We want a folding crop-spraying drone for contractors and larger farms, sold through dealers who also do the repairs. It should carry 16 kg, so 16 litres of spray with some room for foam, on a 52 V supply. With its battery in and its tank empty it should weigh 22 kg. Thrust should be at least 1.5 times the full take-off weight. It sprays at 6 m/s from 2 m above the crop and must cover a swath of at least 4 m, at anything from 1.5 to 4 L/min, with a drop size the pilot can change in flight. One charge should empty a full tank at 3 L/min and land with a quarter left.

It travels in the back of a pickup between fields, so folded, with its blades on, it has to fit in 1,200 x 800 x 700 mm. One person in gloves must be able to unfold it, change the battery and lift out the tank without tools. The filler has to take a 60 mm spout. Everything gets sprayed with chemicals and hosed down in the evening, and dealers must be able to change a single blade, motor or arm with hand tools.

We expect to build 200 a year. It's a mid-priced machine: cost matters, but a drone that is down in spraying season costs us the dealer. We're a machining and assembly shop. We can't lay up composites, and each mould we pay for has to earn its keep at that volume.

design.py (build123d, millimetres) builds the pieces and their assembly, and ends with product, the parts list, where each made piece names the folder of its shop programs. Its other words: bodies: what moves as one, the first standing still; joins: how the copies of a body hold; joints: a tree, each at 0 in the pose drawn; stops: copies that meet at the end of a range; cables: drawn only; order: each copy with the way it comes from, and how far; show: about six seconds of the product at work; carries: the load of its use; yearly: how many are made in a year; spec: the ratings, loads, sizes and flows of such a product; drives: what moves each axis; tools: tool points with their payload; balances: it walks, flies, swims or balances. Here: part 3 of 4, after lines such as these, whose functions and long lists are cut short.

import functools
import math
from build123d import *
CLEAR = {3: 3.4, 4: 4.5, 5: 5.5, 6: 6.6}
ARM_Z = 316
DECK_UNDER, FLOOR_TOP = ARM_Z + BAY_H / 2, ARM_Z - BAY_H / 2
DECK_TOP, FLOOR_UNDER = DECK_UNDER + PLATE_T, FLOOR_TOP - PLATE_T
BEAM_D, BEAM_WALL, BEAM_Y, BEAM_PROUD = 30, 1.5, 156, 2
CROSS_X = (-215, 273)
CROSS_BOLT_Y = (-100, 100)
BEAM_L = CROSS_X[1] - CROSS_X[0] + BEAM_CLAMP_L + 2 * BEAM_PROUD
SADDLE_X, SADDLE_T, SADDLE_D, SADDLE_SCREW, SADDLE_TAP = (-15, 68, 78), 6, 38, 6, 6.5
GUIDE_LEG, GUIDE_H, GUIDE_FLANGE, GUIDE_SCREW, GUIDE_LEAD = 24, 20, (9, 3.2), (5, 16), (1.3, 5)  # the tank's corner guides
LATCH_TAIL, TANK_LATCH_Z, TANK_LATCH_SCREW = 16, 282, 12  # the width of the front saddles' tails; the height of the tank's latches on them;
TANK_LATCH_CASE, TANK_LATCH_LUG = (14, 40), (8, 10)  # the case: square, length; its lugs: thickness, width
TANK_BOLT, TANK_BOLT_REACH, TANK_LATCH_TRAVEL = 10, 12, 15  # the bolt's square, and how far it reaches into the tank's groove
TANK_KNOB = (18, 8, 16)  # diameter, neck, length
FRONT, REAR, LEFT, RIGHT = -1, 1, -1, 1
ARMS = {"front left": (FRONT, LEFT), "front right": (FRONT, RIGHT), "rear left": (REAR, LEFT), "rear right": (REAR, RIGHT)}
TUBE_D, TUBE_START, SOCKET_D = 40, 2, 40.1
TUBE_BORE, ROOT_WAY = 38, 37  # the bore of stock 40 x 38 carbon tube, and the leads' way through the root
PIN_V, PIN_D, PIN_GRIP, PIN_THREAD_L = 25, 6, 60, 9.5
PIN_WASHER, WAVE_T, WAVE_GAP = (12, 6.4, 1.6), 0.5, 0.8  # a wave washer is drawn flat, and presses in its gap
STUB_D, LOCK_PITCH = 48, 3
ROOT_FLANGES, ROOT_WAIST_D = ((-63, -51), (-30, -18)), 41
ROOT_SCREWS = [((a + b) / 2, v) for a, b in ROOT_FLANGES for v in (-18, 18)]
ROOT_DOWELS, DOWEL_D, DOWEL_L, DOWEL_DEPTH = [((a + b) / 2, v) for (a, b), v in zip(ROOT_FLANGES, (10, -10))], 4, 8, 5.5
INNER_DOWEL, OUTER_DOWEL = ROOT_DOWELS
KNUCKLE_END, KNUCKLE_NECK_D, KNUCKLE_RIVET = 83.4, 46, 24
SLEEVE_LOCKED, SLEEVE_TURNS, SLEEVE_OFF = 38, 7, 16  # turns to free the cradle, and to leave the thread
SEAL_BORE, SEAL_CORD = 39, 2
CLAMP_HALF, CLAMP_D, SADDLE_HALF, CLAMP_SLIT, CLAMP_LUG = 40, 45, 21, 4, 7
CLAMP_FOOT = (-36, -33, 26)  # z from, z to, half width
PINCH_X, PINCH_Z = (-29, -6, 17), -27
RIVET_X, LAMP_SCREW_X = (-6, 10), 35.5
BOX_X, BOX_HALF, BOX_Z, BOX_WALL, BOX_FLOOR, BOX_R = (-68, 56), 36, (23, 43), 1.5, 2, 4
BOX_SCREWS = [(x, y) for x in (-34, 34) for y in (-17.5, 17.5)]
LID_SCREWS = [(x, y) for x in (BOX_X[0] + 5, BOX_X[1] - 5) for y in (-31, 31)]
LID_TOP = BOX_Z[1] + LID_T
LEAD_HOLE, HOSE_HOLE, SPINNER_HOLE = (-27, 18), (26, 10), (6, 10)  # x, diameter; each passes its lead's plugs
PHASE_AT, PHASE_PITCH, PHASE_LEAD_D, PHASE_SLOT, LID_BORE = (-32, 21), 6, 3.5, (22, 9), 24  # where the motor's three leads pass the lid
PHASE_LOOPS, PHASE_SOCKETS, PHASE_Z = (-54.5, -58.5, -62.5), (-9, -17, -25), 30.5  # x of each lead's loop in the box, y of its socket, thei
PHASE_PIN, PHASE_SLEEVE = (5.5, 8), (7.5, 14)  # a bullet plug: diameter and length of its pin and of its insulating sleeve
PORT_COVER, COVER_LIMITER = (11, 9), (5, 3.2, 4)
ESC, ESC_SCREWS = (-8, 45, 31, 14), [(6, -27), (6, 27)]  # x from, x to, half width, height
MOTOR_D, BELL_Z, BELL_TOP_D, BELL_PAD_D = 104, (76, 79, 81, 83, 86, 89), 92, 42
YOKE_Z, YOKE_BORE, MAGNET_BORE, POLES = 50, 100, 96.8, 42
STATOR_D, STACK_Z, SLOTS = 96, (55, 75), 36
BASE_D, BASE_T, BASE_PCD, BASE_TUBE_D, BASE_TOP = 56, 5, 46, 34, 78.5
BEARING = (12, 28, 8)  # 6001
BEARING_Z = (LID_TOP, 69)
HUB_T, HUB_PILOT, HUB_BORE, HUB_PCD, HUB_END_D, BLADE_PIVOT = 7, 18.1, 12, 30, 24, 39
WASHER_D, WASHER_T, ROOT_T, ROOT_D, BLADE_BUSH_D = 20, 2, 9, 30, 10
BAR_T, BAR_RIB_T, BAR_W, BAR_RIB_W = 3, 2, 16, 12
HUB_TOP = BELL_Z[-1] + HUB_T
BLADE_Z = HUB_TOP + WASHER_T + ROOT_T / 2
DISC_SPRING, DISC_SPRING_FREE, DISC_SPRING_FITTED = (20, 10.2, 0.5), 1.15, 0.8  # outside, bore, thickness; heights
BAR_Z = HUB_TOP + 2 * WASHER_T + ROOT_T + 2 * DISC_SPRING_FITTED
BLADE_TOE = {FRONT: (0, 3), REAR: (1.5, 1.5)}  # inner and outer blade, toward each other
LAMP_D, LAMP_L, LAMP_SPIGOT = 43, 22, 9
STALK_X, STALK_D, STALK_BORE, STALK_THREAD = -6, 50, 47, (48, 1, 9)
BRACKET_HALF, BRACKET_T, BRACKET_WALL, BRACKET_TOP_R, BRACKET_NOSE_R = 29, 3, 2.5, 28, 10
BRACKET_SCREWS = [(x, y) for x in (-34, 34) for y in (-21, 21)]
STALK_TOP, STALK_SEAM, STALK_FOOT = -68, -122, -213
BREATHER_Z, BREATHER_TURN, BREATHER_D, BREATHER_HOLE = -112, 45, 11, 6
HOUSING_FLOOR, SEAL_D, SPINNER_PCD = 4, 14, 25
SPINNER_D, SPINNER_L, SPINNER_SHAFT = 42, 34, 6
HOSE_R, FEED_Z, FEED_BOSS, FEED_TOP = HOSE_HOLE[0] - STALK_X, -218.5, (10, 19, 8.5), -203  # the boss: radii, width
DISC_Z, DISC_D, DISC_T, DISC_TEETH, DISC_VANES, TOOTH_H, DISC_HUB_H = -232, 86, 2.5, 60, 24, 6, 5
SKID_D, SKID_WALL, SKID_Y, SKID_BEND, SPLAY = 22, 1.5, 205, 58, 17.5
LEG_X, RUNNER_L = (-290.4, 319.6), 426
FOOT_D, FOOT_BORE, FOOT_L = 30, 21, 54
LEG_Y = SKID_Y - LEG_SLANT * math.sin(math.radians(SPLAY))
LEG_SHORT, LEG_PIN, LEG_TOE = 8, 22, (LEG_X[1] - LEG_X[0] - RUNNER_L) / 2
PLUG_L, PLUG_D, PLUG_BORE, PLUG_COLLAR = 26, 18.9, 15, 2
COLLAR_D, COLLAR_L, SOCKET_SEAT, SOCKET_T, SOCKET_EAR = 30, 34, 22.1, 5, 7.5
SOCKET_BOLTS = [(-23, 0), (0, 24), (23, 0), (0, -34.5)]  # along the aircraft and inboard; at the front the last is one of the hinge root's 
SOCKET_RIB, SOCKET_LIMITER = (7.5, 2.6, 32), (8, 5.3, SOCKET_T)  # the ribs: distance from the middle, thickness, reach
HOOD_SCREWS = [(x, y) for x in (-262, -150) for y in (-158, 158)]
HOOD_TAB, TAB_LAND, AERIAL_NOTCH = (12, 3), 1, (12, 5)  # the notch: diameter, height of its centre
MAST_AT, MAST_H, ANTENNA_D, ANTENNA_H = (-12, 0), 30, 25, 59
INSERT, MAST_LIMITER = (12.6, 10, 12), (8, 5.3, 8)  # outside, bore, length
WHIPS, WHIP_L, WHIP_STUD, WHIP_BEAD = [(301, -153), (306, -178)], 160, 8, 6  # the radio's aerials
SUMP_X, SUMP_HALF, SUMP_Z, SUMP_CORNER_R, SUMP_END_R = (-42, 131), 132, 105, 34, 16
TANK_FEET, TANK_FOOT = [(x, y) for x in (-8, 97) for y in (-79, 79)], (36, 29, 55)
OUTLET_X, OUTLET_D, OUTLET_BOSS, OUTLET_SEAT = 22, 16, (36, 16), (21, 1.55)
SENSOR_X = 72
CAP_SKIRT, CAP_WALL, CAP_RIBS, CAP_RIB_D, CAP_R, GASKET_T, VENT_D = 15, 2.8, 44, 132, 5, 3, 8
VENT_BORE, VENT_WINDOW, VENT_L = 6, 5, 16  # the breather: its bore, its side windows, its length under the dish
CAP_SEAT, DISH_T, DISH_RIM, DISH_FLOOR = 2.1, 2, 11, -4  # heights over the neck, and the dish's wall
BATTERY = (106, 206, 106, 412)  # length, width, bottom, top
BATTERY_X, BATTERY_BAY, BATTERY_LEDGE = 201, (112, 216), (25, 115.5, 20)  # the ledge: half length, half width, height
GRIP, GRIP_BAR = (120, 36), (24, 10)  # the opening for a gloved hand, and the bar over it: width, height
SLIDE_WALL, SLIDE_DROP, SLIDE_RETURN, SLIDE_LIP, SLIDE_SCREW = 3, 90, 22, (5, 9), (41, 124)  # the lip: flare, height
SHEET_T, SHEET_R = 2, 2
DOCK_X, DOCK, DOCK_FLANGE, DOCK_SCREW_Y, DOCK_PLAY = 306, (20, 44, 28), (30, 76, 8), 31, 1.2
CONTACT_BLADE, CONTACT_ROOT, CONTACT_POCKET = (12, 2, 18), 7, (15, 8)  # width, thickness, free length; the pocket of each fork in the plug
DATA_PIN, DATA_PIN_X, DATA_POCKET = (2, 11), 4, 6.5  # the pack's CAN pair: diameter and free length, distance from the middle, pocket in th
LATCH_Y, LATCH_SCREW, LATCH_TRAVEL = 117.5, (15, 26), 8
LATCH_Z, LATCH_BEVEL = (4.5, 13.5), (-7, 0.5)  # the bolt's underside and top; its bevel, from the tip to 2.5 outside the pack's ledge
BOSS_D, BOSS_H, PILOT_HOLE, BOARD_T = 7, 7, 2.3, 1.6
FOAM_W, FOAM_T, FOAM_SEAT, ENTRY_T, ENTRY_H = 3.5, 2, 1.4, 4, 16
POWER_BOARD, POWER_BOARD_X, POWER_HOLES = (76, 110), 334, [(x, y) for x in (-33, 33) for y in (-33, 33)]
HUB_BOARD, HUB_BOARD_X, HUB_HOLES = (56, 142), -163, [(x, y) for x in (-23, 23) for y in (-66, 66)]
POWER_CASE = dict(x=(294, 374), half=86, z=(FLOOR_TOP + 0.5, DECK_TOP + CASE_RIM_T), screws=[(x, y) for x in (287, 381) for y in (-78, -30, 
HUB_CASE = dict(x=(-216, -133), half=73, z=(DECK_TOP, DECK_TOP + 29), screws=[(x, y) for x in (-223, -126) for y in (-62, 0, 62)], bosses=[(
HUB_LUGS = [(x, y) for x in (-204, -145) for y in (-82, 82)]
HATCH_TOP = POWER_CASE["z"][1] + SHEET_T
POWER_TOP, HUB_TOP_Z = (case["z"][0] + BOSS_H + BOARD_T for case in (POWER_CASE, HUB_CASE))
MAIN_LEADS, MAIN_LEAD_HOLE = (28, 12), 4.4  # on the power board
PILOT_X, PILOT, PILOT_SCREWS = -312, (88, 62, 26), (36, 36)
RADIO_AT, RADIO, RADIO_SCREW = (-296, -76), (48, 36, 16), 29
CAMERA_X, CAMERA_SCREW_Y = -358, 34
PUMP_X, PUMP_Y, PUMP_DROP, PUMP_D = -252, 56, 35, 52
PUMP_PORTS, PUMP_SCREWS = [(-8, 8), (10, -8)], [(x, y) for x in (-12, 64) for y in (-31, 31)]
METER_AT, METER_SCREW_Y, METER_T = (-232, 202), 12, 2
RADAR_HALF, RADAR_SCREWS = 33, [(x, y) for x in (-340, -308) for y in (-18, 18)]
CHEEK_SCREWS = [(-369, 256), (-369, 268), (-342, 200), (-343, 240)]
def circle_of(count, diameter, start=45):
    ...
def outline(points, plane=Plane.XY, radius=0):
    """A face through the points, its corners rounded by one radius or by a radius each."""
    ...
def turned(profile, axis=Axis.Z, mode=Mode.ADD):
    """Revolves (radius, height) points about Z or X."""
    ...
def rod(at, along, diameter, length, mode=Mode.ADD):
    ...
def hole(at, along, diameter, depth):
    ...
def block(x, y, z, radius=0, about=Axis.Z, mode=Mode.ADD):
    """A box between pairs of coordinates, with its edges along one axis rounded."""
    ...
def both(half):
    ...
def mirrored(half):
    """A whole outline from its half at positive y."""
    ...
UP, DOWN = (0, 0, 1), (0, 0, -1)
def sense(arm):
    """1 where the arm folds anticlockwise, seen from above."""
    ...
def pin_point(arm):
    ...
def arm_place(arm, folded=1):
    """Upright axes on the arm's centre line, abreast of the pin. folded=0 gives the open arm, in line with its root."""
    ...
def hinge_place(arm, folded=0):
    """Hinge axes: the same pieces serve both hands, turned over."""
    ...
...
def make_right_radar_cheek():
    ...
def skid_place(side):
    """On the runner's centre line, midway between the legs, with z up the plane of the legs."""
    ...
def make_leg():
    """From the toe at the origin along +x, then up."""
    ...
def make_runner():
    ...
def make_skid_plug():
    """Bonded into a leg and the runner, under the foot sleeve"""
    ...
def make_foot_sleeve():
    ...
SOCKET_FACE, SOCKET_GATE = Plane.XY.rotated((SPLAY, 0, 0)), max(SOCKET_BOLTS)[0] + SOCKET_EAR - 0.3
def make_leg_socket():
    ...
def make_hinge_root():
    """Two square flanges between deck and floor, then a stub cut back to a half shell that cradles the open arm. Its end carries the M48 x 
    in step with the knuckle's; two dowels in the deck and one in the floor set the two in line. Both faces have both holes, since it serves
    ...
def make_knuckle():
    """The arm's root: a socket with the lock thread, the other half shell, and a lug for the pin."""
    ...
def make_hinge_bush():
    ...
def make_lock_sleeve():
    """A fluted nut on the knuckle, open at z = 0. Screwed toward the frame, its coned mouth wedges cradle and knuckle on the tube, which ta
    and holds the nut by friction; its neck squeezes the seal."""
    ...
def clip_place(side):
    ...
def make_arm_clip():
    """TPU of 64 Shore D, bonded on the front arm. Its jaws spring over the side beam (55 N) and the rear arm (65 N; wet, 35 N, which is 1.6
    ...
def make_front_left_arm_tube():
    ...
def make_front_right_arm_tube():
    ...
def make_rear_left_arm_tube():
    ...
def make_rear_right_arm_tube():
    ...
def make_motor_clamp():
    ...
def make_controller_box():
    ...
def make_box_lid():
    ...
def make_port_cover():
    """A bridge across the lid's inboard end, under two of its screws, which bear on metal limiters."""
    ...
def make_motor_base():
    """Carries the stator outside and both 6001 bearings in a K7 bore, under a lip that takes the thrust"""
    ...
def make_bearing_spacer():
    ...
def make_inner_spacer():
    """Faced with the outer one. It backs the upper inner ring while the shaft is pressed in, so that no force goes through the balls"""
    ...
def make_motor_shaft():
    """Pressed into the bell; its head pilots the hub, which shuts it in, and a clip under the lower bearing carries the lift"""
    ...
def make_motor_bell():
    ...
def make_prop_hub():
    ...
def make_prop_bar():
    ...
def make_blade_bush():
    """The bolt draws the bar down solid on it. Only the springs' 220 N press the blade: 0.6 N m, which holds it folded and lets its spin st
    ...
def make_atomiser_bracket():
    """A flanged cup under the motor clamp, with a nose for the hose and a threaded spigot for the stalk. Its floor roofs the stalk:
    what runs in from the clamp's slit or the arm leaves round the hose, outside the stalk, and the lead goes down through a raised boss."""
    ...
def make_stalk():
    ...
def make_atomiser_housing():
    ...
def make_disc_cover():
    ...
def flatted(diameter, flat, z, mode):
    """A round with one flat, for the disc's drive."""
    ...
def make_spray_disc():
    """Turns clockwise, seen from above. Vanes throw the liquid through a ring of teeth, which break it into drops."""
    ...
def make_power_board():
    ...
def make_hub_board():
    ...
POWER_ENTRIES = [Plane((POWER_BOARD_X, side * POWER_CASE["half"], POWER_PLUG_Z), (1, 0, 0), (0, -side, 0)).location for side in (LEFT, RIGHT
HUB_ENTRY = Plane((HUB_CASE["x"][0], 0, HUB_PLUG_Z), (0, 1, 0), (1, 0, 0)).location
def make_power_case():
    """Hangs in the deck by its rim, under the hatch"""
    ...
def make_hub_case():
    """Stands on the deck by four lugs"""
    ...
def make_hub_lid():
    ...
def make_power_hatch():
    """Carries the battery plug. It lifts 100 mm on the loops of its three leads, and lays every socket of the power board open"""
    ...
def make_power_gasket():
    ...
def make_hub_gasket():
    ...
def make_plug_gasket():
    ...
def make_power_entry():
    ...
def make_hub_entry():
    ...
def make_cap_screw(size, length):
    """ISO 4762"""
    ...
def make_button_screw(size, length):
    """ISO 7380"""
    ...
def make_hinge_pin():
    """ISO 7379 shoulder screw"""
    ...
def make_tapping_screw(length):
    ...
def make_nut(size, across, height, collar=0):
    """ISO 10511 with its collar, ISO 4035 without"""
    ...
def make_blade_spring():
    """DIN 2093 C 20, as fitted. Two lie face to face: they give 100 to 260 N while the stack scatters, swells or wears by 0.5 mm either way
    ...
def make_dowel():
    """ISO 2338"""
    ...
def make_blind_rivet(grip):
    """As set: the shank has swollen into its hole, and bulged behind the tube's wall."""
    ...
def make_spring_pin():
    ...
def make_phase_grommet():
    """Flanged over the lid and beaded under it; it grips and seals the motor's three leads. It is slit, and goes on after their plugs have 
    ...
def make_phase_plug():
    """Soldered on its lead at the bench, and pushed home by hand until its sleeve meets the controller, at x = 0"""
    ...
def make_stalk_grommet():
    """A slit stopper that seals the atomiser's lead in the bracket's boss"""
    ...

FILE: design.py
def make_breather():
    """Snaps into the stalk, and lets its air in and out through a membrane."""
    stem, wall = BREATHER_HOLE / 2, (STALK_D - STALK_BORE) / 2 + 0.3
    with BuildPart() as breather:
        turned([(0, 2.5), (BREATHER_D / 2 - 1.5, 2.5), (BREATHER_D / 2, 1), (BREATHER_D / 2, 0), (stem, 0), (stem, -wall), (stem + 0.35, -wall), (stem - 0.4, -wall - 3), (stem - 1, -wall - 3), (stem - 1, 0), (0, 0)])
    return breather.part


def make_cable_bush(diameter, length=6, lip=1.5):
    """Keeps leads and hoses off the edge of a bore"""
    bore = diameter / 2
    with BuildPart() as bush:
        turned([(bore - 0.8, -length), (bore + 0.25, -length), (bore + 0.25, 0), (bore + lip, 0), (bore + lip, 1.2), (bore - 0.8, 1.2)])
    return bush.part


def make_e_clip():
    with BuildPart() as clip:
        turned([(5, 0), (10, 0), (10, 1.2), (5, 1.2)])
        block((0, 11), both(4.3), (0, 1.2), mode=Mode.SUBTRACT)
    return clip.part


def make_o_ring(bore):
    with BuildPart() as seal:
        Torus((bore + SEAL_CORD) / 2, SEAL_CORD / 2)
    return seal.part


# ---- Bought units

def make_stator():
    """36 wound teeth on a spoked hub"""
    with BuildPart() as stator:
        with BuildSketch(Plane.XY.offset(STACK_Z[0])):
            Circle(35)
            with PolarLocations(41, SLOTS):
                Rectangle(STATOR_D - 82.4, 5.2)
            Circle(BASE_TUBE_D / 2 + 0.02, mode=Mode.SUBTRACT)
            with PolarLocations(26, 6):
                Circle(6, mode=Mode.SUBTRACT)
        extrude(amount=STACK_Z[1] - STACK_Z[0])
        for z in (STACK_Z[0] - 3, STACK_Z[1]):
            turned([(34, z), (45, z), (45, z + 3), (34, z + 3)])
    return stator.part


def make_magnet_ring():
    """The steel yoke with its 42 magnets."""
    with BuildPart() as yoke:
        turned([(YOKE_BORE / 2, YOKE_Z), (MOTOR_D / 2 - 0.6, YOKE_Z), (MOTOR_D / 2, YOKE_Z + 0.6), (MOTOR_D / 2, BELL_Z[1]), (YOKE_BORE / 2, BELL_Z[1])])
        with BuildSketch(Plane.XY.offset(STACK_Z[0])):
            with PolarLocations(MAGNET_BORE / 2 + 1, POLES):
                Rectangle(2, 6)
        extrude(amount=STACK_Z[1] - STACK_Z[0])
    return yoke.part


ESC_Z = (BOX_Z[0] + BOX_FLOOR, BOX_Z[0] + BOX_FLOOR + ESC[3])


def make_speed_controller():
    """The bullet plugs of the arm lead and of the motor go into its inboard face, inside the box. The box's screws pass clear through it"""
    with BuildPart() as controller:
        block(ESC[:2], both(ESC[2]), ESC_Z, 3)
        for y in PHASE_SOCKETS:
            hole((ESC[0], y, PHASE_Z), (1, 0, 0), PHASE_PIN[0], PHASE_PIN[1] + 1)
        for x, y in BOX_SCREWS[2:]:
            hole((x, y, ESC_Z[0]), UP, 9, ESC[3])
        for x, y in ESC_SCREWS:
            hole((x, y, ESC_Z[0]), UP, 3, 6)
    return controller.part


def make_lamp_lens():
    tip, radius = CLAMP_HALF + LAMP_L, LAMP_D / 2
    with BuildPart() as lens:
        turned([(0, tip), (radius - 9, tip - 1), (radius - 3, tip - 5), (radius, tip - 11), (radius, CLAMP_HALF), (TUBE_BORE / 2 - 0.1, CLAMP_HALF), (TUBE_BORE / 2 - 0.1, CLAMP_HALF - LAMP_SPIGOT),
                (0, CLAMP_HALF - LAMP_SPIGOT)], Axis.X)
        block((CLAMP_HALF + 1, tip - 7), both(10), (-38, -15), 4, Axis.X)
        # The lamp's board is caught by its rim in a seat of the lens
        turned([(0, tip - 3), (radius - 10, tip - 4), (radius - 4, tip - 10), (radius - 9, CLAMP_HALF + 8), (radius - 9, 0), (0, 0)], Axis.X, Mode.SUBTRACT)
        rod((CLAMP_HALF, 0, 0), (1, 0, 0), LAMP_D - 15, 6, mode=Mode.SUBTRACT)
        hole((LAMP_SCREW_X, -TUBE_D, 0), (0, 1, 0), 2.3, 2 * TUBE_D)
    return lens.part


def make_lamp_insert():
    with BuildPart() as insert:
        rod((CLAMP_HALF, 0, 0), (1, 0, 0), LAMP_D - 15, 6)
        for y, z in circle_of(6, 17, 0) + [(0, 0)]:
            rod((CLAMP_HALF + 6, y, z), (1, 0, 0), 6, 6)
    return insert.part


SPINNER_FACE = STALK_FOOT + HOUSING_FLOOR


def make_spinner_case():
    with BuildPart() as case:
        turned([(0, SPINNER_FACE + SPINNER_L), (SPINNER_D / 2 - 2, SPINNER_FACE + SPINNER_L), (SPINNER_D / 2, SPINNER_FACE + SPINNER_L - 2), (SPINNER_D / 2, SPINNER_FACE),
                (SPINNER_SHAFT / 2 + 0.05, SPINNER_FACE), (SPINNER_SHAFT / 2 + 0.05, SPINNER_FACE + 28), (0, SPINNER_FACE + 28)])
        for y in both(SPINNER_PCD / 2):
            hole((0, y, SPINNER_FACE), UP, 3, 6)
    return case.part


def make_spinner_shaft():
    with BuildPart() as shaft:
        rod((0, 0, DISC_Z + DISC_HUB_H), UP, SPINNER_SHAFT, SPINNER_FACE + 28 - DISC_Z - DISC_HUB_H)
        flatted(5, 2, (DISC_Z - DISC_T + 0.5, DISC_Z + DISC_HUB_H), Mode.ADD)
        flatted(5, 2, (DISC_Z - DISC_T - 7, DISC_Z - DISC_T + 0.5), Mode.ADD)
    return shaft.part


def make_feed_elbow():
    """An M5 stud, a swivel body with the anti-drip valve, and a union nut for the hose."""
    inner, outer, _ = FEED_BOSS
    with BuildPart() as elbow:
        rod((inner + 0.5, 0, FEED_Z), (1, 0, 0), 5, outer - inner)
        rod((outer, 0, FEED_Z), (1, 0, 0), 8, HOSE_R + 4.5 - outer)
        rod((HOSE_R, 0, FEED_Z), UP, 7, 8)
        rod((HOSE_R, 0, FEED_TOP), DOWN, 10.5, 8)
        hole((inner, 0, FEED_Z), (1, 0, 0), 2.5, HOSE_R + 1 - inner)
        hole((HOSE_R, 0, FEED_Z), UP, 2.4, FEED_TOP - FEED_Z)
    return elbow.part


def make_antenna():
    with BuildPart() as antenna:
        turned([(0, -10), (5, -10), (5, 0), (ANTENNA_D / 2 + 0.5, 0), (ANTENNA_D / 2, ANTENNA_H - 2), (ANTENNA_D / 2 - 2, ANTENNA_H), (0, ANTENNA_H)])
    return antenna.part


def make_whip():
    """Hangs from z = 0 by its stud, below the rear floor."""
    with BuildPart() as whip:
        turned([(0, WHIP_STUD), (3, WHIP_STUD), (3, 0), (5.5, 0), (5.5, -14), (7, -16), (7, -52), (5, -55), (4, -78), (1.75, -82), (1.75, WHIP_BEAD / 2 - WHIP_L), (0, WHIP_BEAD / 2 - WHIP_L)])
        with Locations((0, 0, WHIP_BEAD / 2 - WHIP_L)):
            Sphere(WHIP_BEAD / 2)
    return whip.part


BATTERY_COLLAR, DOCK_ROOF = DECK_TOP - 70, HATCH_TOP + DOCK[2] + 0.5


def make_battery_case():
    length, width, bottom, _ = BATTERY
    with BuildPart() as case:
        block(both(length / 2), both(width / 2), (bottom + 4, BATTERY_COLLAR), 5)
        for y in ((-width / 2, 2 - width / 2), (width / 2 - 2, width / 2)):
            block(both(length / 2 - 24), y, (bottom, BATTERY_COLLAR), mode=Mode.SUBTRACT)
    return case.part


def make_battery_head():
    """The pack's top, with its collar, the ledges that it hangs by, handle, button, a notch for the latch, and the socket that drops onto the plug: two poles and a CAN pair.
    The socket has more play than the pack has in its slides, so that the plug carries none of the pack's weight."""
    length, width, _, top = BATTERY
    dock, shoulder, nose = DOCK_X - BATTERY_X, DECK_TOP + SLIDE_LIP[1] + 1, HATCH_TOP + DOCK_FLANGE[2] + 1.5
    x, y = DOCK[0] / 2 + DOCK_PLAY, DOCK[1] / 2 + DOCK_PLAY
    (ledge_x, ledge_y, ledge_h), bar_top = BATTERY_LEDGE, top + 22
    bar_under = bar_top - GRIP_BAR[1]
    with BuildPart() as head:
        block(both(length / 2 + 2.5), both(width / 2 + 4.5), (BATTERY_COLLAR, shoulder), 6)
        chamfer(head.faces().sort_by(Axis.Z)[0].edges(), 2.4)
        block(both(length / 2 + 2.5), both(width / 2 + 9), (shoulder, top - 18), 10)
        ledge = [(0, ledge_y - 1), (1, ledge_y), (ledge_h, ledge_y)]
        extrude(outline([(y, DECK_TOP + z) for z, y in mirrored(ledge)], Plane.YZ), ledge_x, both=True)
        block(both(length / 2), both(width / 2 + 2), (top - 18, top - 6), 14)
        extrude(outline([(-85, top - 6), (-78, bar_top), (78, bar_top), (85, top - 6)], Plane.YZ, [0, 10, 10, 0]), GRIP_BAR[0] / 2, both=True)
        block(both(length), both(GRIP[0] / 2), (bar_under - GRIP[1], bar_under), 8, Axis.X, Mode.SUBTRACT)
        rod((34, 80, top - 6), UP, 14, 2)
        block((0, dock + x + 5), both(y + 5), (nose, bar_under - GRIP[1]), 5)
        mouth = ((2.5, nose), (0, nose + 4), (0, DOCK_ROOF))
        loft([outline(mirrored([(dock - x - out, y + out), (dock + x + out, y + out)]), Plane.XY.offset(z)) for out, z in mouth], ruled=True, mode=Mode.SUBTRACT)
        with Locations(*[(dock, pole, DOCK_ROOF) for pole in both(MAIN_LEADS[1])]):
            Box(*CONTACT_BLADE[:2], 2 * CONTACT_ROOT, mode=Mode.SUBTRACT)
        for dx in both(DATA_PIN_X):
            hole((dock + dx, 0, DOCK_ROOF), UP, DATA_PIN[0], CONTACT_ROOT)
        block(both(8), (LATCH_Y - 9, LATCH_Y), (DECK_TOP + LATCH_Z[0] - 0.5, DECK_TOP + LATCH_Z[1] + 1.5), mode=Mode.SUBTRACT)
    return head.part


def make_battery_terminal():
    """A blade, potted in the roof of the pack's socket"""
    width, thick, length = CONTACT_BLADE
    with BuildPart() as terminal:
        extrude(outline([(-thick / 2, CONTACT_ROOT), (-thick / 2, 2 - length), (-0.3, -length), (0.3, -length), (thick / 2, 2 - length), (thick / 2, CONTACT_ROOT)], Plane.YZ), width / 2, both=True)
    return terminal.part


def make_plug_contact():
    """A fork, drawn as a blade of the pack has sprung it open; it follows the blade sideways. The lead is soldered to its foot"""
    (width, thick, _), side, leaf = CONTACT_BLADE, CONTACT_POCKET[1] / 2, 0.8
    inside = [(side - 1 - leaf, -2), (thick / 2, DOCK[2] - 13), (thick / 2, DOCK[2] - 7), (side - 1 - leaf, DOCK[2] - 3)]
    half = [(side, -DOCK_FLANGE[2]), (side, -2)] + [(y + leaf, z) for y, z in inside] + inside[::-1]
    with BuildPart() as contact:
        extrude(outline(half + [(-y, z) for y, z in reversed(half)], Plane.YZ), width / 2 - 1, both=True)
    return contact.part


def make_data_pin():
    """Shorter than the blades, so that it makes last and breaks first"""
    radius, length = DATA_PIN[0] / 2, DATA_PIN[1]
    with BuildPart() as pin:
        turned([(0, -length), (0.3, -length), (radius, 1.5 - length), (radius, CONTACT_ROOT), (0, CONTACT_ROOT)])
    return pin.part


def make_data_contact():
    """A funnel on a thin stem, which follows the pack's pin. The data lead is soldered to its foot"""
    radius, mouth = DATA_PIN[0] / 2, DOCK[2] - 2
    floor = mouth - DATA_PIN[1]
    with BuildPart() as contact:
        turned([(0, -DOCK_FLANGE[2]), (2, -DOCK_FLANGE[2]), (2, -2), (0.5, -2), (0.5, floor - 2), (radius + 0.4, floor - 1), (radius + 0.4, mouth - 2), (radius + 1.4, mouth),
                (radius + 1, mouth), (radius, mouth - 2), (radius, floor), (0, floor)])
    return contact.part


def make_battery_corner():
    with BuildPart() as cap:
        block((-24, 2.5), (-24, 2.5), (-4, 26), 5)
        chamfer(cap.faces().filter_by(Axis.Z).edges(), 2.2)
        block((-40, 0), (-40, 0), (0, 30), 5, mode=Mode.SUBTRACT)
    return cap.part


def make_battery_plug():
    length, width, height = DOCK_FLANGE
    with BuildPart() as plug:
        block(both(length / 2), both(width / 2), (0, height), 4)
        block(both(length / 2 - 1), both(width / 2 - 1), (0, FOAM_SEAT), 3, mode=Mode.SUBTRACT)
        block(both(DOCK[0] / 2), both(DOCK[1] / 2), (-height, DOCK[2]), 4)
        chamfer(plug.faces().sort_by(Axis.Z)[-1].edges(), 2)
        for y in both(DOCK_SCREW_Y):
            hole((0, y, 0), UP, 3, height - 1)
        for y in both(MAIN_LEADS[1]):
            across = y - CONTACT_POCKET[1] / 2, y + CONTACT_POCKET[1] / 2
            block(both(CONTACT_POCKET[0] / 2), across, (-2, DOCK[2]), mode=Mode.SUBTRACT)
            block(both(CONTACT_BLADE[0] / 2 - 1), across, (-height, 0), mode=Mode.SUBTRACT)
        for x in both(DATA_PIN_X):
            hole((x, 0, -2), UP, DATA_POCKET, DOCK[2] + 2)
            hole((x, 0, -height), UP, 4, height)
    return plug.part


def make_latch_case():
    (across, along), (under, top) = LATCH_SCREW, LATCH_Z
    with BuildPart() as case:
        block(both(9), (1, 38), (0, top + 2.5), 2, Axis.Y)
        block(both(across + 5), (along - 6, along + 6), (0, 3), 3)
        block(both(6.1), (0, 38), (under - 0.1, top + 0.1), mode=Mode.SUBTRACT)
        block(both(3.1), (15, 21 + LATCH_TRAVEL), (top, top + 2.5), mode=Mode.SUBTRACT)
        for x in both(across):
            hole((x, along, 0), UP, CLEAR[3], 3)
    return case.part


def make_latch_bolt():
    """The pack pushes the bevel aside on its way down, and meets it 2 below its top at the worst of its play; the knob draws the bolt to let it out."""
    (under, top), (tip, heel) = LATCH_Z, LATCH_BEVEL
    with BuildPart() as bolt:
        extrude(outline([(tip, under), (29, under), (29, top), (heel, top), (tip, under + 0.5)], Plane.YZ), 6, both=True)
        block(both(3), (15, 21), (top, top + 3), 1)
        block(both(TANK_KNOB[0] / 2), (15, 21), (top + 3, top + 13.5), 2)  # as wide as the tank latches' knobs, for a glove
    return bolt.part


def make_tank_latch_case():
    """About the bolt's axis, Y. It lies on the saddle with its face at -x, and serves the other side turned over"""
    (square, length), (thick, width) = TANK_LATCH_CASE, TANK_LATCH_LUG
    with BuildPart() as case:
        block(both(square / 2), both(length / 2), both(square / 2), 1.5, Axis.Y)
        block((-square / 2, thick - square / 2), both(width / 2), both(TANK_LATCH_SCREW + width / 2), 3, Axis.X)
        block(both(TANK_BOLT / 2 + 0.1), both(length / 2), both(TANK_BOLT / 2 + 0.1), mode=Mode.SUBTRACT)
        for z in both(TANK_LATCH_SCREW):
            hole((-square / 2, 0, z), (1, 0, 0), CLEAR[4], thick)
    return case.part


def make_tank_latch_bolt():
    """The sump's round foot pushes the bevel aside, and the bolt springs into the groove as the tank seats.
    Drawn right out by its knob, it stays open until it is pushed, which frees both hands for the tank"""
    half, (square, length), (knob, neck, knob_l) = TANK_BOLT / 2, TANK_LATCH_CASE, TANK_KNOB
    tip, tail = SUMP_HALF - TANK_BOLT_REACH - BEAM_Y, length / 2
    with BuildPart() as bolt:
        extrude(outline([(tip, -half), (tail, -half), (tail, half), (tip + TANK_BOLT - 1, half), (tip, 1 - half)], Plane.YZ), half, both=True)
        for start, diameter, thick in ((tail, square, 2), (tail, neck, knob_l), (tail + knob_l - 4, knob, 4)):
            rod((0, start, 0), (0, 1, 0), diameter, thick)
    return bolt.part


def make_flight_controller():
    length, width, height = PILOT
    with BuildPart() as pilot:
        block(both(length / 2), both(width / 2), (0, height - 7), 4)
        for y in range(-24, 25, 8):
            block(both(length / 2 - 6), (y - 1, y + 1), (height - 7, height))
        for x in both(PILOT_SCREWS[0]):
            block((x - 5, x + 5), both(PILOT_SCREWS[1] + 5), (0, 3), 3)
            for y in both(PILOT_SCREWS[1]):
                hole((x, y, 0), UP, CLEAR[3], 3)
        for y in (-20, 0, 20):
            rod((length / 2, y, 10), (1, 0, 0), 10, 5)
    return pilot.part


def make_radio():
    length, width, height = RADIO
    with BuildPart() as radio:
        block(both(length / 2), both(width / 2), (0, height), 4)
        block(both(RADIO_SCREW + 5), both(6), (0, 3), 3)
        for x in both(RADIO_SCREW):
            hole((x, 0, 0), UP, CLEAR[3], 3)
    return radio.part


def make_camera():
    """A camera between two work lamps."""
    with BuildPart() as camera:
        block((-24, -5), both(56), (0, 19), 5, Axis.X)
        block((-6, 6), both(CAMERA_SCREW_Y + 6), (0, 3))
        for y, diameter, proud in ((-42, 14, 3), (0, 16, 7), (42, 14, 3)):
            rod((-24, y, 9.5), (-1, 0, 0), diameter, proud)
        for y in both(CAMERA_SCREW_Y):
            hole((0, y, 0), UP, CLEAR[3], 3)
    return camera.part


def radar_case(x, z, screws):
    with BuildPart() as case:
        block(x, both(RADAR_HALF), z, 4, Axis.X)
        for sx, sz in screws:
            for side in (LEFT, RIGHT):
                hole((sx, side * RADAR_HALF, sz), (0, -side, 0), 3, 7)
    return case.part


def make_obstacle_radar():
    return radar_case((-376, -362), (202, 276), CHEEK_SCREWS[:2])


def make_obstacle_radome():
    with BuildPart() as radome:
        block((-383, -376), both(RADAR_HALF), (202, 276), 7, Axis.X)
        fillet(radome.faces().sort_by(Axis.X)[0].edges(), 2)
    return radome.part


def make_height_radar():
    return radar_case((-349, -335), (194, 248), CHEEK_SCREWS[2:])


def make_height_radome():
    """The cover wraps under the case, where the radar looks down."""
    with BuildPart() as radome:
        block((-359, -349), both(RADAR_HALF - 1), (192, 246), 5, Axis.X)
        block((-354, -335), both(RADAR_HALF - 6), (192, 194))
    return radome.part


def make_pump_body(side):
    """A diaphragm pump with its driver: the inlet below the head, a twin outlet above it. It hangs from z = 0 by four lugs."""
    with BuildPart() as pump:
        block((-20, 20), both(PUMP_D / 2), (-PUMP_DROP - PUMP_D / 2, -6), 6, Axis.X)
        rod((20, 0, -PUMP_DROP), (1, 0, 0), PUMP_D - 4, 52)
        block((58, 72), both(PUMP_D / 2 - 8), (-18, -6))
        rod((72, 0, -PUMP_DROP), (1, 0, 0), 12, 16)
        for x, y in PUMP_PORTS:
            rod((x, side * y, -6), UP, 8, 4)
        rod((0, 0, -PUMP_DROP - PUMP_D / 2), DOWN, 14, 8)
        for x, y in PUMP_SCREWS:
            block((x - 5, x + 5), sorted((y / 2, y * 1.15)), (-7, -4))
            rod((x, y, 0), DOWN, 8, 4)
            hole((x, y, 0), DOWN, CLEAR[3], 7)
    return pump.part


def make_pump_rotor():
    with BuildPart() as rotor:
        turned([(6.05, 73), (PUMP_D / 2 - 1, 73), (PUMP_D / 2 - 1, 101), (PUMP_D / 2 - 5, 105), (0, 105), (0, 88), (6.05, 88)], Axis.X)
    return rotor.part


def make_flow_meter():
    """With one inlet at its back, and a measuring wheel in the branch to each pump. Its mounting face is x = 0."""
    with BuildPart() as meter:
        block((-26, 0), both(17), (-12, 8), 5, Axis.X)
        rod((-24, -24, -16), (0, 1, 0), 20, 48)
        rod((-30, 0, -23), (1, 0, 0), 20, 46)
        for y in both(METER_SCREW_Y):
            hole((0, y, 0), (-1, 0, 0), 3, 8)
    return meter.part


def make_outlet_elbow():
    """A strainer finger, an M16 x 1.5 thread, and a self-closing coupling that points forward."""
    with BuildPart() as elbow:
        turned([(0, 45), (6.5, 45), (6.5, OUTLET_BOSS[1]), (8, OUTLET_BOSS[1]), (8, 0), (13, 0), (13, -6), (8, -6), (8, -22), (0, -22)])
        rod((0, 0, -14), (-1, 0, 0), 15, 34)
        rod((-20, 0, -14), (-1, 0, 0), 19, 10)
    return elbow.part


def make_filler_screen():
    """A basket that lies on the neck ring's cone, and lifts out."""
    with BuildPart() as screen:
        turned([(53.35, 0), (53.35, -6.55), RING_INSIDE[2], (40, -17), (37, -70), (0, -70), (0, -69), (36, -69), (39, -16.4), (52.3, -6), (52.3, 0)])
    return screen.part


def make_level_sensor():
    """It reads the head of liquid through an M16 x 1.5 port. The flight controller counts litres by it, and won't take off above the full load"""
    with BuildPart() as sensor:
        turned([(0, OUTLET_BOSS[1]), (8, OUTLET_BOSS[1]), (8, 0), (13, 0), (13, -6), (9, -6), (9, -24), (0, -24)])
    return sensor.part


def make_tank_breather():
    """Open both ways, so that the level sensor reads liquid alone: 10 L/min lose 55 Pa in it, which is 0.3 L. Its shut foot and side windows turn splashes back."""
    top, under, stem = DISH_FLOOR, DISH_FLOOR - DISH_T, VENT_D / 2
    foot = under - VENT_L
    with BuildPart() as breather:
        turned([(0, top + 1.5), (stem + 0.5, top + 1.5), (stem + 1.5, top), (stem, top), (stem, under), (stem + 0.7, under), (stem, under - 2), (stem, foot + 1), (stem - 1, foot), (0, foot)])
        hole((0, 0, foot + 1.5), UP, VENT_BORE, 2 * VENT_L)
        for k, (x, y) in enumerate(((1, 0), (0, 1))):
            hole((-x * VENT_D, -y * VENT_D, foot + 4.2 + k * (VENT_WINDOW + 1)), (x, y, 0), VENT_WINDOW, 2 * VENT_D)
    return breather.part


# ---- Places

FLIP, ALONG_X = Rot(180, 0, 0), Rot(0, 90, 0)
SIDES = (LEFT, RIGHT)
MOTORS = [motor_place(arm) for arm in ARMS]
ROOTS = [hinge_place(arm) for arm in ARMS]
KNUCKLES = [hinge_place(arm, 1) for arm in ARMS]
STALKS = [place * Pos(STALK_X, 0, 0) for place in MOTORS]
STALK_TUBES = [place * Rot(0, 0, -2 * BREATHER_TURN * (side == RIGHT)) for place, (_, side) in zip(STALKS, ARMS.values())]
HUBS = [place * Rot(0, 0, 90) for place in MOTORS]
SLEEVE_TRAVEL = SLEEVE_TURNS * LOCK_PITCH
SLEEVES = [place * Pos(SLEEVE_LOCKED + SLEEVE_TRAVEL * (ARMS[arm][0] == REAR), 0, 0) * ALONG_X for arm, place in zip(ARMS, KNUCKLES)]
LEGS = [skid_place(side) * Rot(0, 0, turn) * Pos(RUNNER_L / 2, 0, 0) for side in SIDES for turn in (180, 0)]
SOCKETS = [Pos(x, side * LEG_Y, FLOOR_UNDER) * Rot(0, 0, 90 + 90 * side) * Rot(-SPLAY, 0, 0) for side in SIDES for x in LEG_X]
SLIDES = [Pos(BATTERY_X, 0, DECK_TOP) * Rot(0, 0, 90 - 90 * side) for side in SIDES]
BEAM_CLAMPS = [Pos(x, side * BEAM_Y, ARM_Z) * Rot(0, 0, 90 * side) * Rot(90, 0, 0) for x in CROSS_X for side in SIDES]
PUMPS = [Pos(PUMP_X, side * PUMP_Y, FLOOR_UNDER) for side in SIDES]
MASTS = [Pos(0, 0, DECK_TOP - ARM_Z) * arm_place(arm, 0) for arm in arms_at(FRONT)]
METER_LEG_X = METER_SCREWS[0][0] + METER_BRACKET[3]
PINS = [Pos(pin_point(arm)) * Pos(0, 0, DECK_TOP - ARM_Z) for arm in ARMS]
PIN_HEAD = PIN_WASHER[2] + WAVE_GAP
TANK_PORTS = [Pos(x, 0, SUMP_Z - OUTLET_BOSS[1]) for x in (OUTLET_X, SENSOR_X)]
LATCH = Pos(BATTERY_X, LATCH_Y, DECK_TOP)
SADDLES = {side: [Pos(x, side * BEAM_Y, ARM_Z) * Rot(0, 0, 90 * side) * Rot(90, 0, 0) * Pos(0, 0, -SADDLE_T / 2) for x in SADDLE_X] for side in SIDES}
TANK_LATCHES = {side: Pos(SADDLE_X[0] + (SADDLE_T + TANK_LATCH_CASE[0]) / 2, side * BEAM_Y, TANK_LATCH_Z) for side in SIDES}


def hand(arm):
    """Diagonal rotors turn the same way; 1 is anticlockwise."""
    return -sense(arm)


def blade_turn(arm, pivot):
    """The blade's heading in motor axes: forward along the aircraft, a little toward its fellow. pivot: 1 or -1 along y."""
    end, _ = ARMS[arm]
    toe = BLADE_TOE[end][pivot != sense(arm)]
    return 180 + pivot * toe if end == FRONT else -pivot * toe


def blade_place(arm, pivot):
    return motor_place(arm) * Pos(0, pivot * BLADE_PIVOT, BLADE_Z) * Rot(0, 0, blade_turn(arm, pivot))


def radial(place, x, y, z, degrees):
    """For a screw that comes in square to Z, from that direction."""
    return place * Pos(x, y, z) * Rot(0, 0, degrees) * ALONG_X


PIVOTS = [place * Pos(0, y, 0) for place in MOTORS for y in both(BLADE_PIVOT)]
MAST_SCREWS = [plan(arm, *p) for arm in arms_at(FRONT) for p in ROOT_SCREWS[2:]]
ROOT_POINTS = [plan(arm, *p) for arm in ARMS for p in ROOT_SCREWS]
DOWELS = [(p, DECK_TOP - DOWEL_L) for p in ROOT_DOWELS] + [(OUTER_DOWEL, FLOOR_UNDER)]  # of each root
FRAME_BOLTS = [(x, y) for x in CROSS_X for y in CROSS_BOLT_Y]
BEAM_BOLTS = beam_bolts(FRONT) + beam_bolts(REAR)
LEG_SCREWS = on_roots(FRONT, ROOT_SCREWS[1:2])  # the roots' screws that also hold the front leg sockets
SOCKET_NUTS = socket_nuts(FRONT) + socket_nuts(REAR)
SOCKET_UNDER = FLOOR_UNDER - SOCKET_T

if __name__ == "__main__":
    root, knuckle, bush, pin, sleeve, seal = make_hinge_root(), make_knuckle(), make_hinge_bush(), make_hinge_pin(), make_lock_sleeve(), make_o_ring(SEAL_BORE)
    cross, beam, saddle, slide, mast, antenna = make_cross_member(), make_side_beam(), make_beam_saddle(), make_battery_slide(), make_antenna_mast(), make_antenna()
    leg, runner, plug, foot, leg_socket, spring_pin = make_leg(), make_runner(), make_skid_plug(), make_foot_sleeve(), make_leg_socket(), make_spring_pin()
    clamp, box, lid, port_cover, controller, arm_clip = make_motor_clamp(), make_controller_box(), make_box_lid(), make_port_cover(), make_speed_controller(), make_arm_clip()

    base, stator, spacer_ring, shaft, bell, magnets = make_motor_base(), make_stator(), make_bearing_spacer(), make_motor_shaft(), make_motor_bell(), make_magnet_ring()
    inner_ring, outer_ring, e_clip = ring(17.1, BEARING[0], BEARING[2]), ring(BEARING[1], 17.2, BEARING[2]), make_e_clip()
    hub, bar, blade_bush, washer, cw_blade, ccw_blade = make_prop_hub(), make_prop_bar(), make_blade_bush(), ring(WASHER_D, 10.5, WASHER_T), make_cw_blade(), make_ccw_blade()
    lens, lamp_insert, bracket, stalk, housing = make_lamp_lens(), make_lamp_insert(), make_atomiser_bracket(), make_stalk(), make_atomiser_housing()
    spinner, spinner_shaft, shaft_seal, cover, disc = make_spinner_case(), make_spinner_shaft(), ring(SEAL_D + 0.25, SPINNER_SHAFT, HOUSING_FLOOR), make_disc_cover(), make_spray_disc()
    tank_foot, corner_cap, pump_rotor, grommet, beam_bush = make_tank_foot(), make_battery_corner(), make_pump_rotor(), make_phase_grommet(), make_cable_bush(BEAM_D - 2 * BEAM_WALL)
    nut, small_nut, thin_nut, tapping, short_tapping = make_nut(5, 8, 4.7, 1.5), make_nut(4, 7, 3.2, 1.8), make_nut(6, 10, 3.2), make_tapping_screw(9.5), make_tapping_screw(6.5)
    insert, mast_limiter, cover_limiter, socket_limiter, dowel = ring(*INSERT), ring(*MAST_LIMITER), ring(*COVER_LIMITER), ring(*SOCKET_LIMITER), make_dowel()
    pin_washer, pin_spring, blade_spring, inner_spacer, phase_plug = ring(*PIN_WASHER), ring(*PIN_WASHER[:2], WAVE_T), make_blade_spring(), make_inner_spacer(), make_phase_plug()
    beam_clamp, power_entry, whip, breather, boss, boss_seal = make_beam_clamp(), make_power_entry(), make_whip(), make_breather(), make_outlet_boss(), make_o_ring(OUTLET_D)
    knuckle_rivet, clamp_rivet = (make_blind_rivet((diameter - TUBE_BORE) / 2) for diameter in (KNUCKLE_NECK_D, CLAMP_D))
    bolt_sleeve, feed_elbow, root_bush, lead_bush = make_bolt_sleeve(), make_feed_elbow(), make_cable_bush(ROOT_WAY), make_cable_bush(LEAD_HOLE[1], 9)
    contact, terminal, data_contact, data_pin = make_plug_contact(), make_battery_terminal(), make_data_contact(), make_data_pin()
    latch_saddle, tank_latch_case, tank_latch_bolt, tube_bush = make_latch_saddle(), make_tank_latch_case(), make_tank_latch_bolt(), make_cable_bush(TUBE_BORE, lip=(TUBE_D - TUBE_BORE) / 2)
    tank_guide, stalk_grommet, m3_nut = make_tank_guide(), make_stalk_grommet(), make_nut(3, 5.5, 2.4, 1.6)
    m3x5, m3x6, m3x8, m3x10, m4x8 = (make_button_screw(*size) for size in ((3, 5), (3, 6), (3, 8), (3, 10), (4, 8)))
    m5x12, m5x16, m5x20 = (make_button_screw(*size) for size in ((5, 12), (5, 16), (5, 20)))
    cap3x8, cap3x12, cap4x12, cap4x14, cap4x65, cap5x65, cap6x25 = (make_cap_screw(*size) for size in ((3, 8), (3, 12), (4, 12), (4, 14), (4, 65), (5, 65), (6, 25)))
    assembly = Compound(children=[
        Pos(0, 0, DECK_UNDER) * make_deck(),  # Deck-1
        Pos(0, 0, FLOOR_UNDER) * make_front_floor(),  # Front floor-1
        Pos(0, 0, FLOOR_UNDER) * make_rear_floor(),  # Rear floor-1
        *[Pos(x, 0, ARM_Z) * cross for x in CROSS_X],  # Cross member
        *[Pos(sum(CROSS_X) / 2, side * BEAM_Y, ARM_Z) * beam for side in SIDES],  # Side beam
        *[place * beam_clamp for place in BEAM_CLAMPS],  # Beam clamp
        *[Pos(*p, DECK_TOP) * cap4x65 for p in BEAM_BOLTS],  # Beam bolt
        *[Pos(*p, FLOOR_UNDER) * FLIP * small_nut for p in BEAM_BOLTS],  # Beam nut
        *[Pos(sum(CROSS_X) / 2 + end * BEAM_L / 2, side * BEAM_Y, ARM_Z) * Rot(0, 90 * end, 0) * beam_bush for end in (FRONT, REAR) for side in SIDES],  # Beam bush
        *[place * saddle for side in SIDES for place in SADDLES[side][1:]],  # Beam saddle
        *[SADDLES[side][0] * latch_saddle for side in SIDES],  # Latch saddle
        *[place * Rot(90 - 90 * side, 0, 0) * tank_latch_case for side, place in TANK_LATCHES.items()],  # Tank latch case
        *[place * Rot(0, 0, 90 - 90 * side) * tank_latch_bolt for side, place in TANK_LATCHES.items()],  # Tank latch bolt
        *[radial(place, TANK_LATCH_LUG[0] - TANK_LATCH_CASE[0] / 2, 0, z, 0) * cap4x14 for place in TANK_LATCHES.values() for z in both(TANK_LATCH_SCREW)],  # Tank latch screw
        *[Pos(*p, DECK_TOP) * cap3x8 for p in SADDLE_SCREWS],  # Saddle screw
        *[Pos(*p, FLOOR_TOP) * bolt_sleeve for p in FRAME_BOLTS],  # Bolt sleeve
        *[Pos(*p, DECK_TOP) * cap5x65 for p in FRAME_BOLTS],  # Frame bolt
        *[Pos(*p, FLOOR_UNDER) * FLIP * nut for p in FRAME_BOLTS],  # Frame nut
        *[place * root for place in ROOTS],  # Hinge root
        *[Pos(*plan(arm, *p), z) * dowel for arm in ARMS for p, z in DOWELS],  # Root dowel
        *[place * Pos(ROOT_FLANGES[0][0], 0, 0) * Rot(0, -90, 0) * root_bush for place in ROOTS],  # Root bush
        *[Pos(*p, FLOOR_UNDER) * FLIP * m5x12 for p in ROOT_POINTS if p not in LEG_SCREWS],  # Floor screw
        *[Pos(*p, DECK_TOP) * m5x12 for p in ROOT_POINTS if p not in MAST_SCREWS],  # Deck screw
        *[Pos(*p, DECK_TOP + MAST_LIMITER[2]) * m5x20 for p in MAST_SCREWS],  # Mast screw
        *[Pos(*p, DECK_TOP) * mast_limiter for p in MAST_SCREWS],  # Mast limiter
        *[place * mast for place in MASTS],  # Antenna mast
        *[place * Pos(*MAST_AT, MAST_H - INSERT[2]) * insert for place in MASTS],  # Mast insert
        *[place * Pos(*MAST_AT, MAST_H) * antenna for place in MASTS],  # Antenna
        *[Pos(*p, FLOOR_UNDER) * whip for p in WHIPS],  # Whip aerial
        *[Pos(*p, FLOOR_TOP) * thin_nut for p in WHIPS],  # Whip nut
        *[place * leg_socket for place in SOCKETS],  # Leg socket
        *[place * SOCKET_FACE.location * Pos(*p, -SOCKET_T) * socket_limiter for place in SOCKETS for p in SOCKET_BOLTS],  # Socket limiter
        *[Pos(*p, SOCKET_UNDER) * FLIP * m5x16 for p in SOCKET_NUTS + LEG_SCREWS],  # Socket bolt
        *[Pos(*p, FLOOR_TOP) * nut for p in SOCKET_NUTS],  # Socket nut
        *[place * leg for place in LEGS],  # Leg
        *[place * Pos(0, 14, -LEG_PIN) * Rot(90, 0, 0) * spring_pin for place in SOCKETS],  # Leg pin
        *[skid_place(side) * Pos(PLUG_COLLAR - RUNNER_L / 2, 0, 0) * ALONG_X * runner for side in SIDES],  # Runner
        *[place * Pos(-PLUG_COLLAR, 0, 0) * ALONG_X * plug for place in LEGS],  # Skid plug
        *[place * Pos(-FOOT_L / 2, 0, 0) * ALONG_X * foot for place in LEGS],  # Foot sleeve
        *[place * tank_guide for place in GUIDES],  # Tank guide
        *[Pos(*p, DECK_UNDER - GUIDE_FLANGE[1]) * FLIP * m3x6 for p in GUIDE_SCREWS],  # Guide screw
        *[place * slide for place in SLIDES],  # Battery slide
        *[Pos(*p, DECK_TOP + SLIDE_WALL) * m3x6 for p in SLIDE_SCREWS],  # Slide screw
        LATCH * make_latch_case(),  # Latch case-1
        LATCH * make_latch_bolt(),  # Latch bolt-1
        *[Pos(*p, DECK_TOP + 3) * m3x6 for p in LATCH_SCREWS],  # Latch screw
        Pos() * make_power_case(),  # Power case-1
        Pos(POWER_BOARD_X, 0, POWER_TOP - BOARD_T) * make_power_board(),  # Power board-1
        *[place * power_entry for place in POWER_ENTRIES],  # Power entry
        Pos(0, 0, POWER_CASE["z"][1] - FOAM_SEAT) * make_power_gasket(),  # Power gasket-1
        Pos(0, 0, POWER_CASE["z"][1]) * make_power_hatch(),  # Power hatch-1
        *[Pos(*p, HATCH_TOP) * m3x8 for p in POWER_CASE["screws"]],  # Hatch screw
        Pos(DOCK_X, 0, HATCH_TOP) * make_battery_plug(),  # Battery plug-1
        *[Pos(DOCK_X, y, HATCH_TOP) * contact for y in both(MAIN_LEADS[1])],  # Plug contact
        *[Pos(DOCK_X + x, 0, HATCH_TOP) * data_contact for x in both(DATA_PIN_X)],  # Data contact
        Pos(DOCK_X, 0, HATCH_TOP + FOAM_SEAT - FOAM_T) * make_plug_gasket(),  # Plug gasket-1
        *[Pos(*p, HATCH_TOP - SHEET_T) * FLIP * m3x8 for p in DOCK_SCREWS],  # Plug screw
        Pos() * make_hub_case(),  # Hub case-1
        *[Pos(*p, DECK_TOP + 3) * m3x6 for p in HUB_LUGS],  # Case screw
        Pos(HUB_BOARD_X, 0, HUB_TOP_Z - BOARD_T) * make_hub_board(),  # Hub board-1
        *[Pos(*p, z) * short_tapping for case, z in ((POWER_CASE, POWER_TOP), (HUB_CASE, HUB_TOP_Z)) for p in case["bosses"]],  # Board screw
        HUB_ENTRY * make_hub_entry(),  # Hub entry-1
        Pos(0, 0, HUB_CASE["z"][1] - FOAM_SEAT) * make_hub_gasket(),  # Hub gasket-1
        Pos(0, 0, HUB_CASE["z"][1]) * make_hub_lid(),  # Hub lid-1
        *[Pos(*p, HUB_CASE["z"][1] + SHEET_T) * tapping for p in HUB_CASE["screws"]],  # Hub lid screw
        Pos(PILOT_X, 0, DECK_TOP) * make_flight_controller(),  # Flight controller-1
        Pos(*RADIO_AT, DECK_TOP) * make_radio(),  # Radio-1
        *[Pos(*p, DECK_TOP + 3) * m3x6 for p in PILOT_AT + RADIO_SCREWS],  # Module screw
        Pos(CAMERA_X, 0, FLOOR_TOP) * make_camera(),  # Camera-1
        *[Pos(*p, FLOOR_TOP + 3) * m3x6 for p in CAMERA_SCREWS],  # Camera screw
        Pos() * make_left_radar_cheek(),  # Left radar cheek-1
        Pos() * make_right_radar_cheek(),  # Right radar cheek-1
        *[Pos(*p, FLOOR_UNDER - SHEET_T) * FLIP * m3x5 for p in RADAR_SCREWS],  # Cheek screw
        *[Pos(*p, FLOOR_UNDER - METER_T) * FLIP * m3x5 for p in METER_SCREWS],  # Bracket screw
        Pos() * make_obstacle_radar(),  # Obstacle radar-1
        Pos() * make_obstacle_radome(),  # Obstacle radome-1
        Pos() * make_height_radar(),  # Height radar-1
        Pos() * make_height_radome(),  # Height radome-1
        *[radial(Pos(), x, side * (RADAR_HALF + SHEET_T), z, 90 * side) * m3x8 for side in SIDES for x, z in CHEEK_SCREWS],  # Radar screw
        PUMPS[0] * make_pump_body(LEFT),  # Left pump-1
        PUMPS[1] * make_pump_body(RIGHT),  # Right pump-1
        PUMPS[0] * Pos(0, 0, -PUMP_DROP) * pump_rotor,  # Left pump rotor-1
        PUMPS[1] * Pos(0, 0, -PUMP_DROP) * pump_rotor,  # Right pump rotor-1
        *[Pos(*p, FLOOR_UNDER - 7) * FLIP * m3x10 for p in PUMP_SCREWS_AT],  # Pump screw
        Pos(METER_LEG_X, 0, FLOOR_UNDER) * Rot(0, 0, 90) * make_meter_bracket(),  # Meter bracket-1
        Pos(METER_LEG_X - METER_T, 0, METER_AT[1]) * make_flow_meter(),  # Flow meter-1
        *[radial(Pos(), METER_LEG_X, y, METER_AT[1], 0) * m3x8 for y in both(METER_SCREW_Y)],  # Meter screw
        HOOD_AXES.inverse() * make_hood(),  # Hood-1
        *[Pos(*p, DECK_TOP + HOOD_TAB[1]) * m3x6 for p in HOOD_SCREWS],  # Hood screw

        Pos() * make_tank(),  # Tank-1
        neck_place() * make_neck_ring(),  # Neck ring-1
        *[Pos(*p, SUMP_Z) * tank_foot for p in TANK_FEET],  # Tank foot
        *[place * Pos(0, 0, OUTLET_BOSS[1]) * boss for place in TANK_PORTS],  # Outlet boss
        TANK_PORTS[0] * make_outlet_elbow(),  # Outlet elbow-1
        TANK_PORTS[1] * make_level_sensor(),  # Level sensor-1
        *[place * Pos(0, 0, OUTLET_SEAT[1] / 2) * boss_seal for place in TANK_PORTS],  # Outlet seal
        neck_place() * make_filler_screen(),  # Filler screen-1
        neck_place() * Pos(0, 0, CAP_SEAT - GASKET_T) * make_cap_gasket(),  # Cap gasket-1
        neck_place() * make_tank_cap(),  # Tank cap-1
        neck_place() * make_cap_dish(),  # Cap dish-1
        neck_place() * make_tank_breather(),  # Tank breather-1
        Pos(BATTERY_X, 0, 0) * make_battery_case(),  # Battery case-1
        Pos(BATTERY_X, 0, 0) * make_battery_head(),  # Battery head-1
        *[Pos(DOCK_X, y, DOCK_ROOF) * terminal for y in both(MAIN_LEADS[1])],  # Battery terminal
        *[Pos(DOCK_X + x, 0, DOCK_ROOF) * data_pin for x in both(DATA_PIN_X)],  # Data pin
        *[Pos(BATTERY_X + i * BATTERY[0] / 2, j * BATTERY[1] / 2, BATTERY[2] + 4) * Rot(0, 0, 90 * k) * corner_cap for k, (i, j) in enumerate(((1, 1), (-1, 1), (-1, -1), (1, -1)))],  # Battery corner

        *[place * knuckle for place in KNUCKLES],  # Knuckle
        *[place * Pos(0, PIN_V, 0) * turn * Pos(0, 0, STUB_D / 2) * bush for place in KNUCKLES for turn in (Rot(), FLIP)],  # Hinge bush
        *[place * Pos(0, 0, PIN_HEAD) * pin for place in PINS],  # Hinge pin
        *[place * Pos(0, 0, PIN_WASHER[2]) * pin_spring for place in PINS],  # Pin spring
        *[place * Pos(0, 0, z) * pin_washer for place in PINS for z in (0, PIN_HEAD - PIN_GRIP)],  # Pin washer
        *[place * Pos(0, 0, PIN_HEAD - PIN_GRIP) * FLIP * nut for place in PINS],  # Hinge nut
        MOTORS[0] * make_front_left_arm_tube(),  # Front left arm tube-1
        MOTORS[1] * make_front_right_arm_tube(),  # Front right arm tube-1
        MOTORS[2] * make_rear_left_arm_tube(),  # Rear left arm tube-1
        MOTORS[3] * make_rear_right_arm_tube(),  # Rear right arm tube-1
        *[radial(place, KNUCKLE_RIVET, KNUCKLE_NECK_D / 2, 0, 90) * knuckle_rivet for place in KNUCKLES],  # Knuckle rivet
        *[place * Pos(TUBE_START, 0, 0) * Rot(0, -90, 0) * tube_bush for place in KNUCKLES],  # Tube bush
        *[place * Pos(KNUCKLE_END + SEAL_CORD / 2, 0, 0) * ALONG_X * seal for place in KNUCKLES],  # Sleeve seal
        *[place * sleeve for place in SLEEVES],  # Lock sleeve
        *[clip_place(side) * arm_clip for side in SIDES],  # Arm clip
        *[place * clamp for place in MOTORS],  # Motor clamp
        *[radial(place, x, CLAMP_LUG, PINCH_Z, 90) * cap4x14 for place in MOTORS for x in PINCH_X],  # Pinch screw
        *[radial(place, x, side * CLAMP_D / 2, 0, 90 * side) * clamp_rivet for place in MOTORS for side in SIDES for x in RIVET_X],  # Clamp rivet
        *[place * lens for place in MOTORS],  # Lamp lens
        *[place * lamp_insert for place in MOTORS],  # Lamp insert
        *[radial(place, LAMP_SCREW_X, side * CLAMP_D / 2, 0, 90 * side) * tapping for place in MOTORS for side in SIDES],  # Lamp screw
        *[place * box for place in MOTORS],  # Controller box
        *[place * controller for place in MOTORS],  # Speed controller
        *[place * Pos(*p, BOX_Z[0]) * FLIP * m3x6 for place in MOTORS for p in ESC_SCREWS],  # Controller screw
        *[place * Pos(*p, ESC_Z[0]) * m4x8 for place in MOTORS for p in BOX_SCREWS],  # Box screw
        *[place * Pos(LEAD_HOLE[0], 0, ESC_Z[0]) * lead_bush for place in MOTORS],  # Lead bush
        *[place * Pos(0, 0, BOX_Z[1]) * lid for place in MOTORS],  # Box lid
        *[place * Pos(*PHASE_AT, LID_TOP) * grommet for place in MOTORS],  # Phase grommet
        *[place * Pos(ESC[0], y, PHASE_Z) * phase_plug for place in MOTORS for y in PHASE_SOCKETS],  # Phase plug
        *[place * Pos(LID_SCREWS[0][0], 0, LID_TOP) * port_cover for place in MOTORS],  # Port cover
        *[place * Pos(*p, LID_TOP) * cover_limiter for place in MOTORS for p in LID_SCREWS[:2]],  # Cover limiter
        *[place * Pos(*p, LID_TOP + COVER_LIMITER[2]) * cap3x12 for place in MOTORS for p in LID_SCREWS[:2]],  # Cover screw
        *[place * Pos(*p, LID_TOP) * m3x8 for place in MOTORS for p in LID_SCREWS[2:]],  # Lid screw
        *[place * base for place in MOTORS],  # Motor base
        *[place * Pos(*p, BOX_Z[1]) * FLIP * m4x8 for place in MOTORS for p in circle_of(4, BASE_PCD)],  # Motor screw
        *[place * stator for place in MOTORS],  # Stator
        *[place * Pos(0, 0, z) * outer_ring for place in MOTORS for z in BEARING_Z],  # Bearing outer ring
        *[place * Pos(0, 0, z) * inner_ring for place in MOTORS for z in BEARING_Z],  # Bearing inner ring
        *[place * Pos(0, 0, BEARING_Z[0] + BEARING[2]) * spacer_ring for place in MOTORS],  # Bearing spacer
        *[place * Pos(0, 0, BEARING_Z[0] + BEARING[2]) * inner_spacer for place in MOTORS],  # Inner spacer
        *[place * shaft for place in MOTORS],  # Motor shaft
        *[place * Pos(0, 0, LID_TOP - 1.2) * e_clip for place in MOTORS],  # Shaft clip
        *[place * bell for place in MOTORS],  # Motor bell
        *[place * magnets for place in MOTORS],  # Magnet ring
        *[place * Pos(0, 0, BELL_Z[-1]) * hub for place in HUBS],  # Prop hub
        *[place * Pos(*p, HUB_TOP) * cap4x12 for place in MOTORS for p in circle_of(4, HUB_PCD)],  # Hub screw
        *[place * Pos(0, 0, HUB_TOP) * blade_bush for place in PIVOTS],  # Blade bush
        *[place * Pos(0, 0, z) * washer for place in PIVOTS for z in (HUB_TOP, BLADE_Z + ROOT_T / 2)],  # Blade washer

        *[place * Pos(0, 0, BAR_Z - DISC_SPRING_FITTED) * turn * Pos(0, 0, -DISC_SPRING_FITTED) * blade_spring for place in PIVOTS for turn in (Rot(), FLIP)],  # Blade spring
        *[blade_place(arm, pivot) * cw_blade for arm in ARMS if hand(arm) < 0 for pivot in (-1, 1)],  # CW blade
        *[blade_place(arm, pivot) * ccw_blade for arm in ARMS if hand(arm) > 0 for pivot in (-1, 1)],  # CCW blade
        *[place * Pos(0, 0, BAR_Z) * bar for place in HUBS],  # Prop bar
        *[place * Pos(0, 0, BAR_Z + BAR_T + BAR_RIB_T) * cap6x25 for place in PIVOTS],  # Blade bolt

        *[place * bracket for place in MOTORS],  # Atomiser bracket
        *[place * Pos(*p, CLAMP_FOOT[0] - BRACKET_T) * FLIP * cap3x12 for place in MOTORS for p in BRACKET_SCREWS],  # Atomiser screw
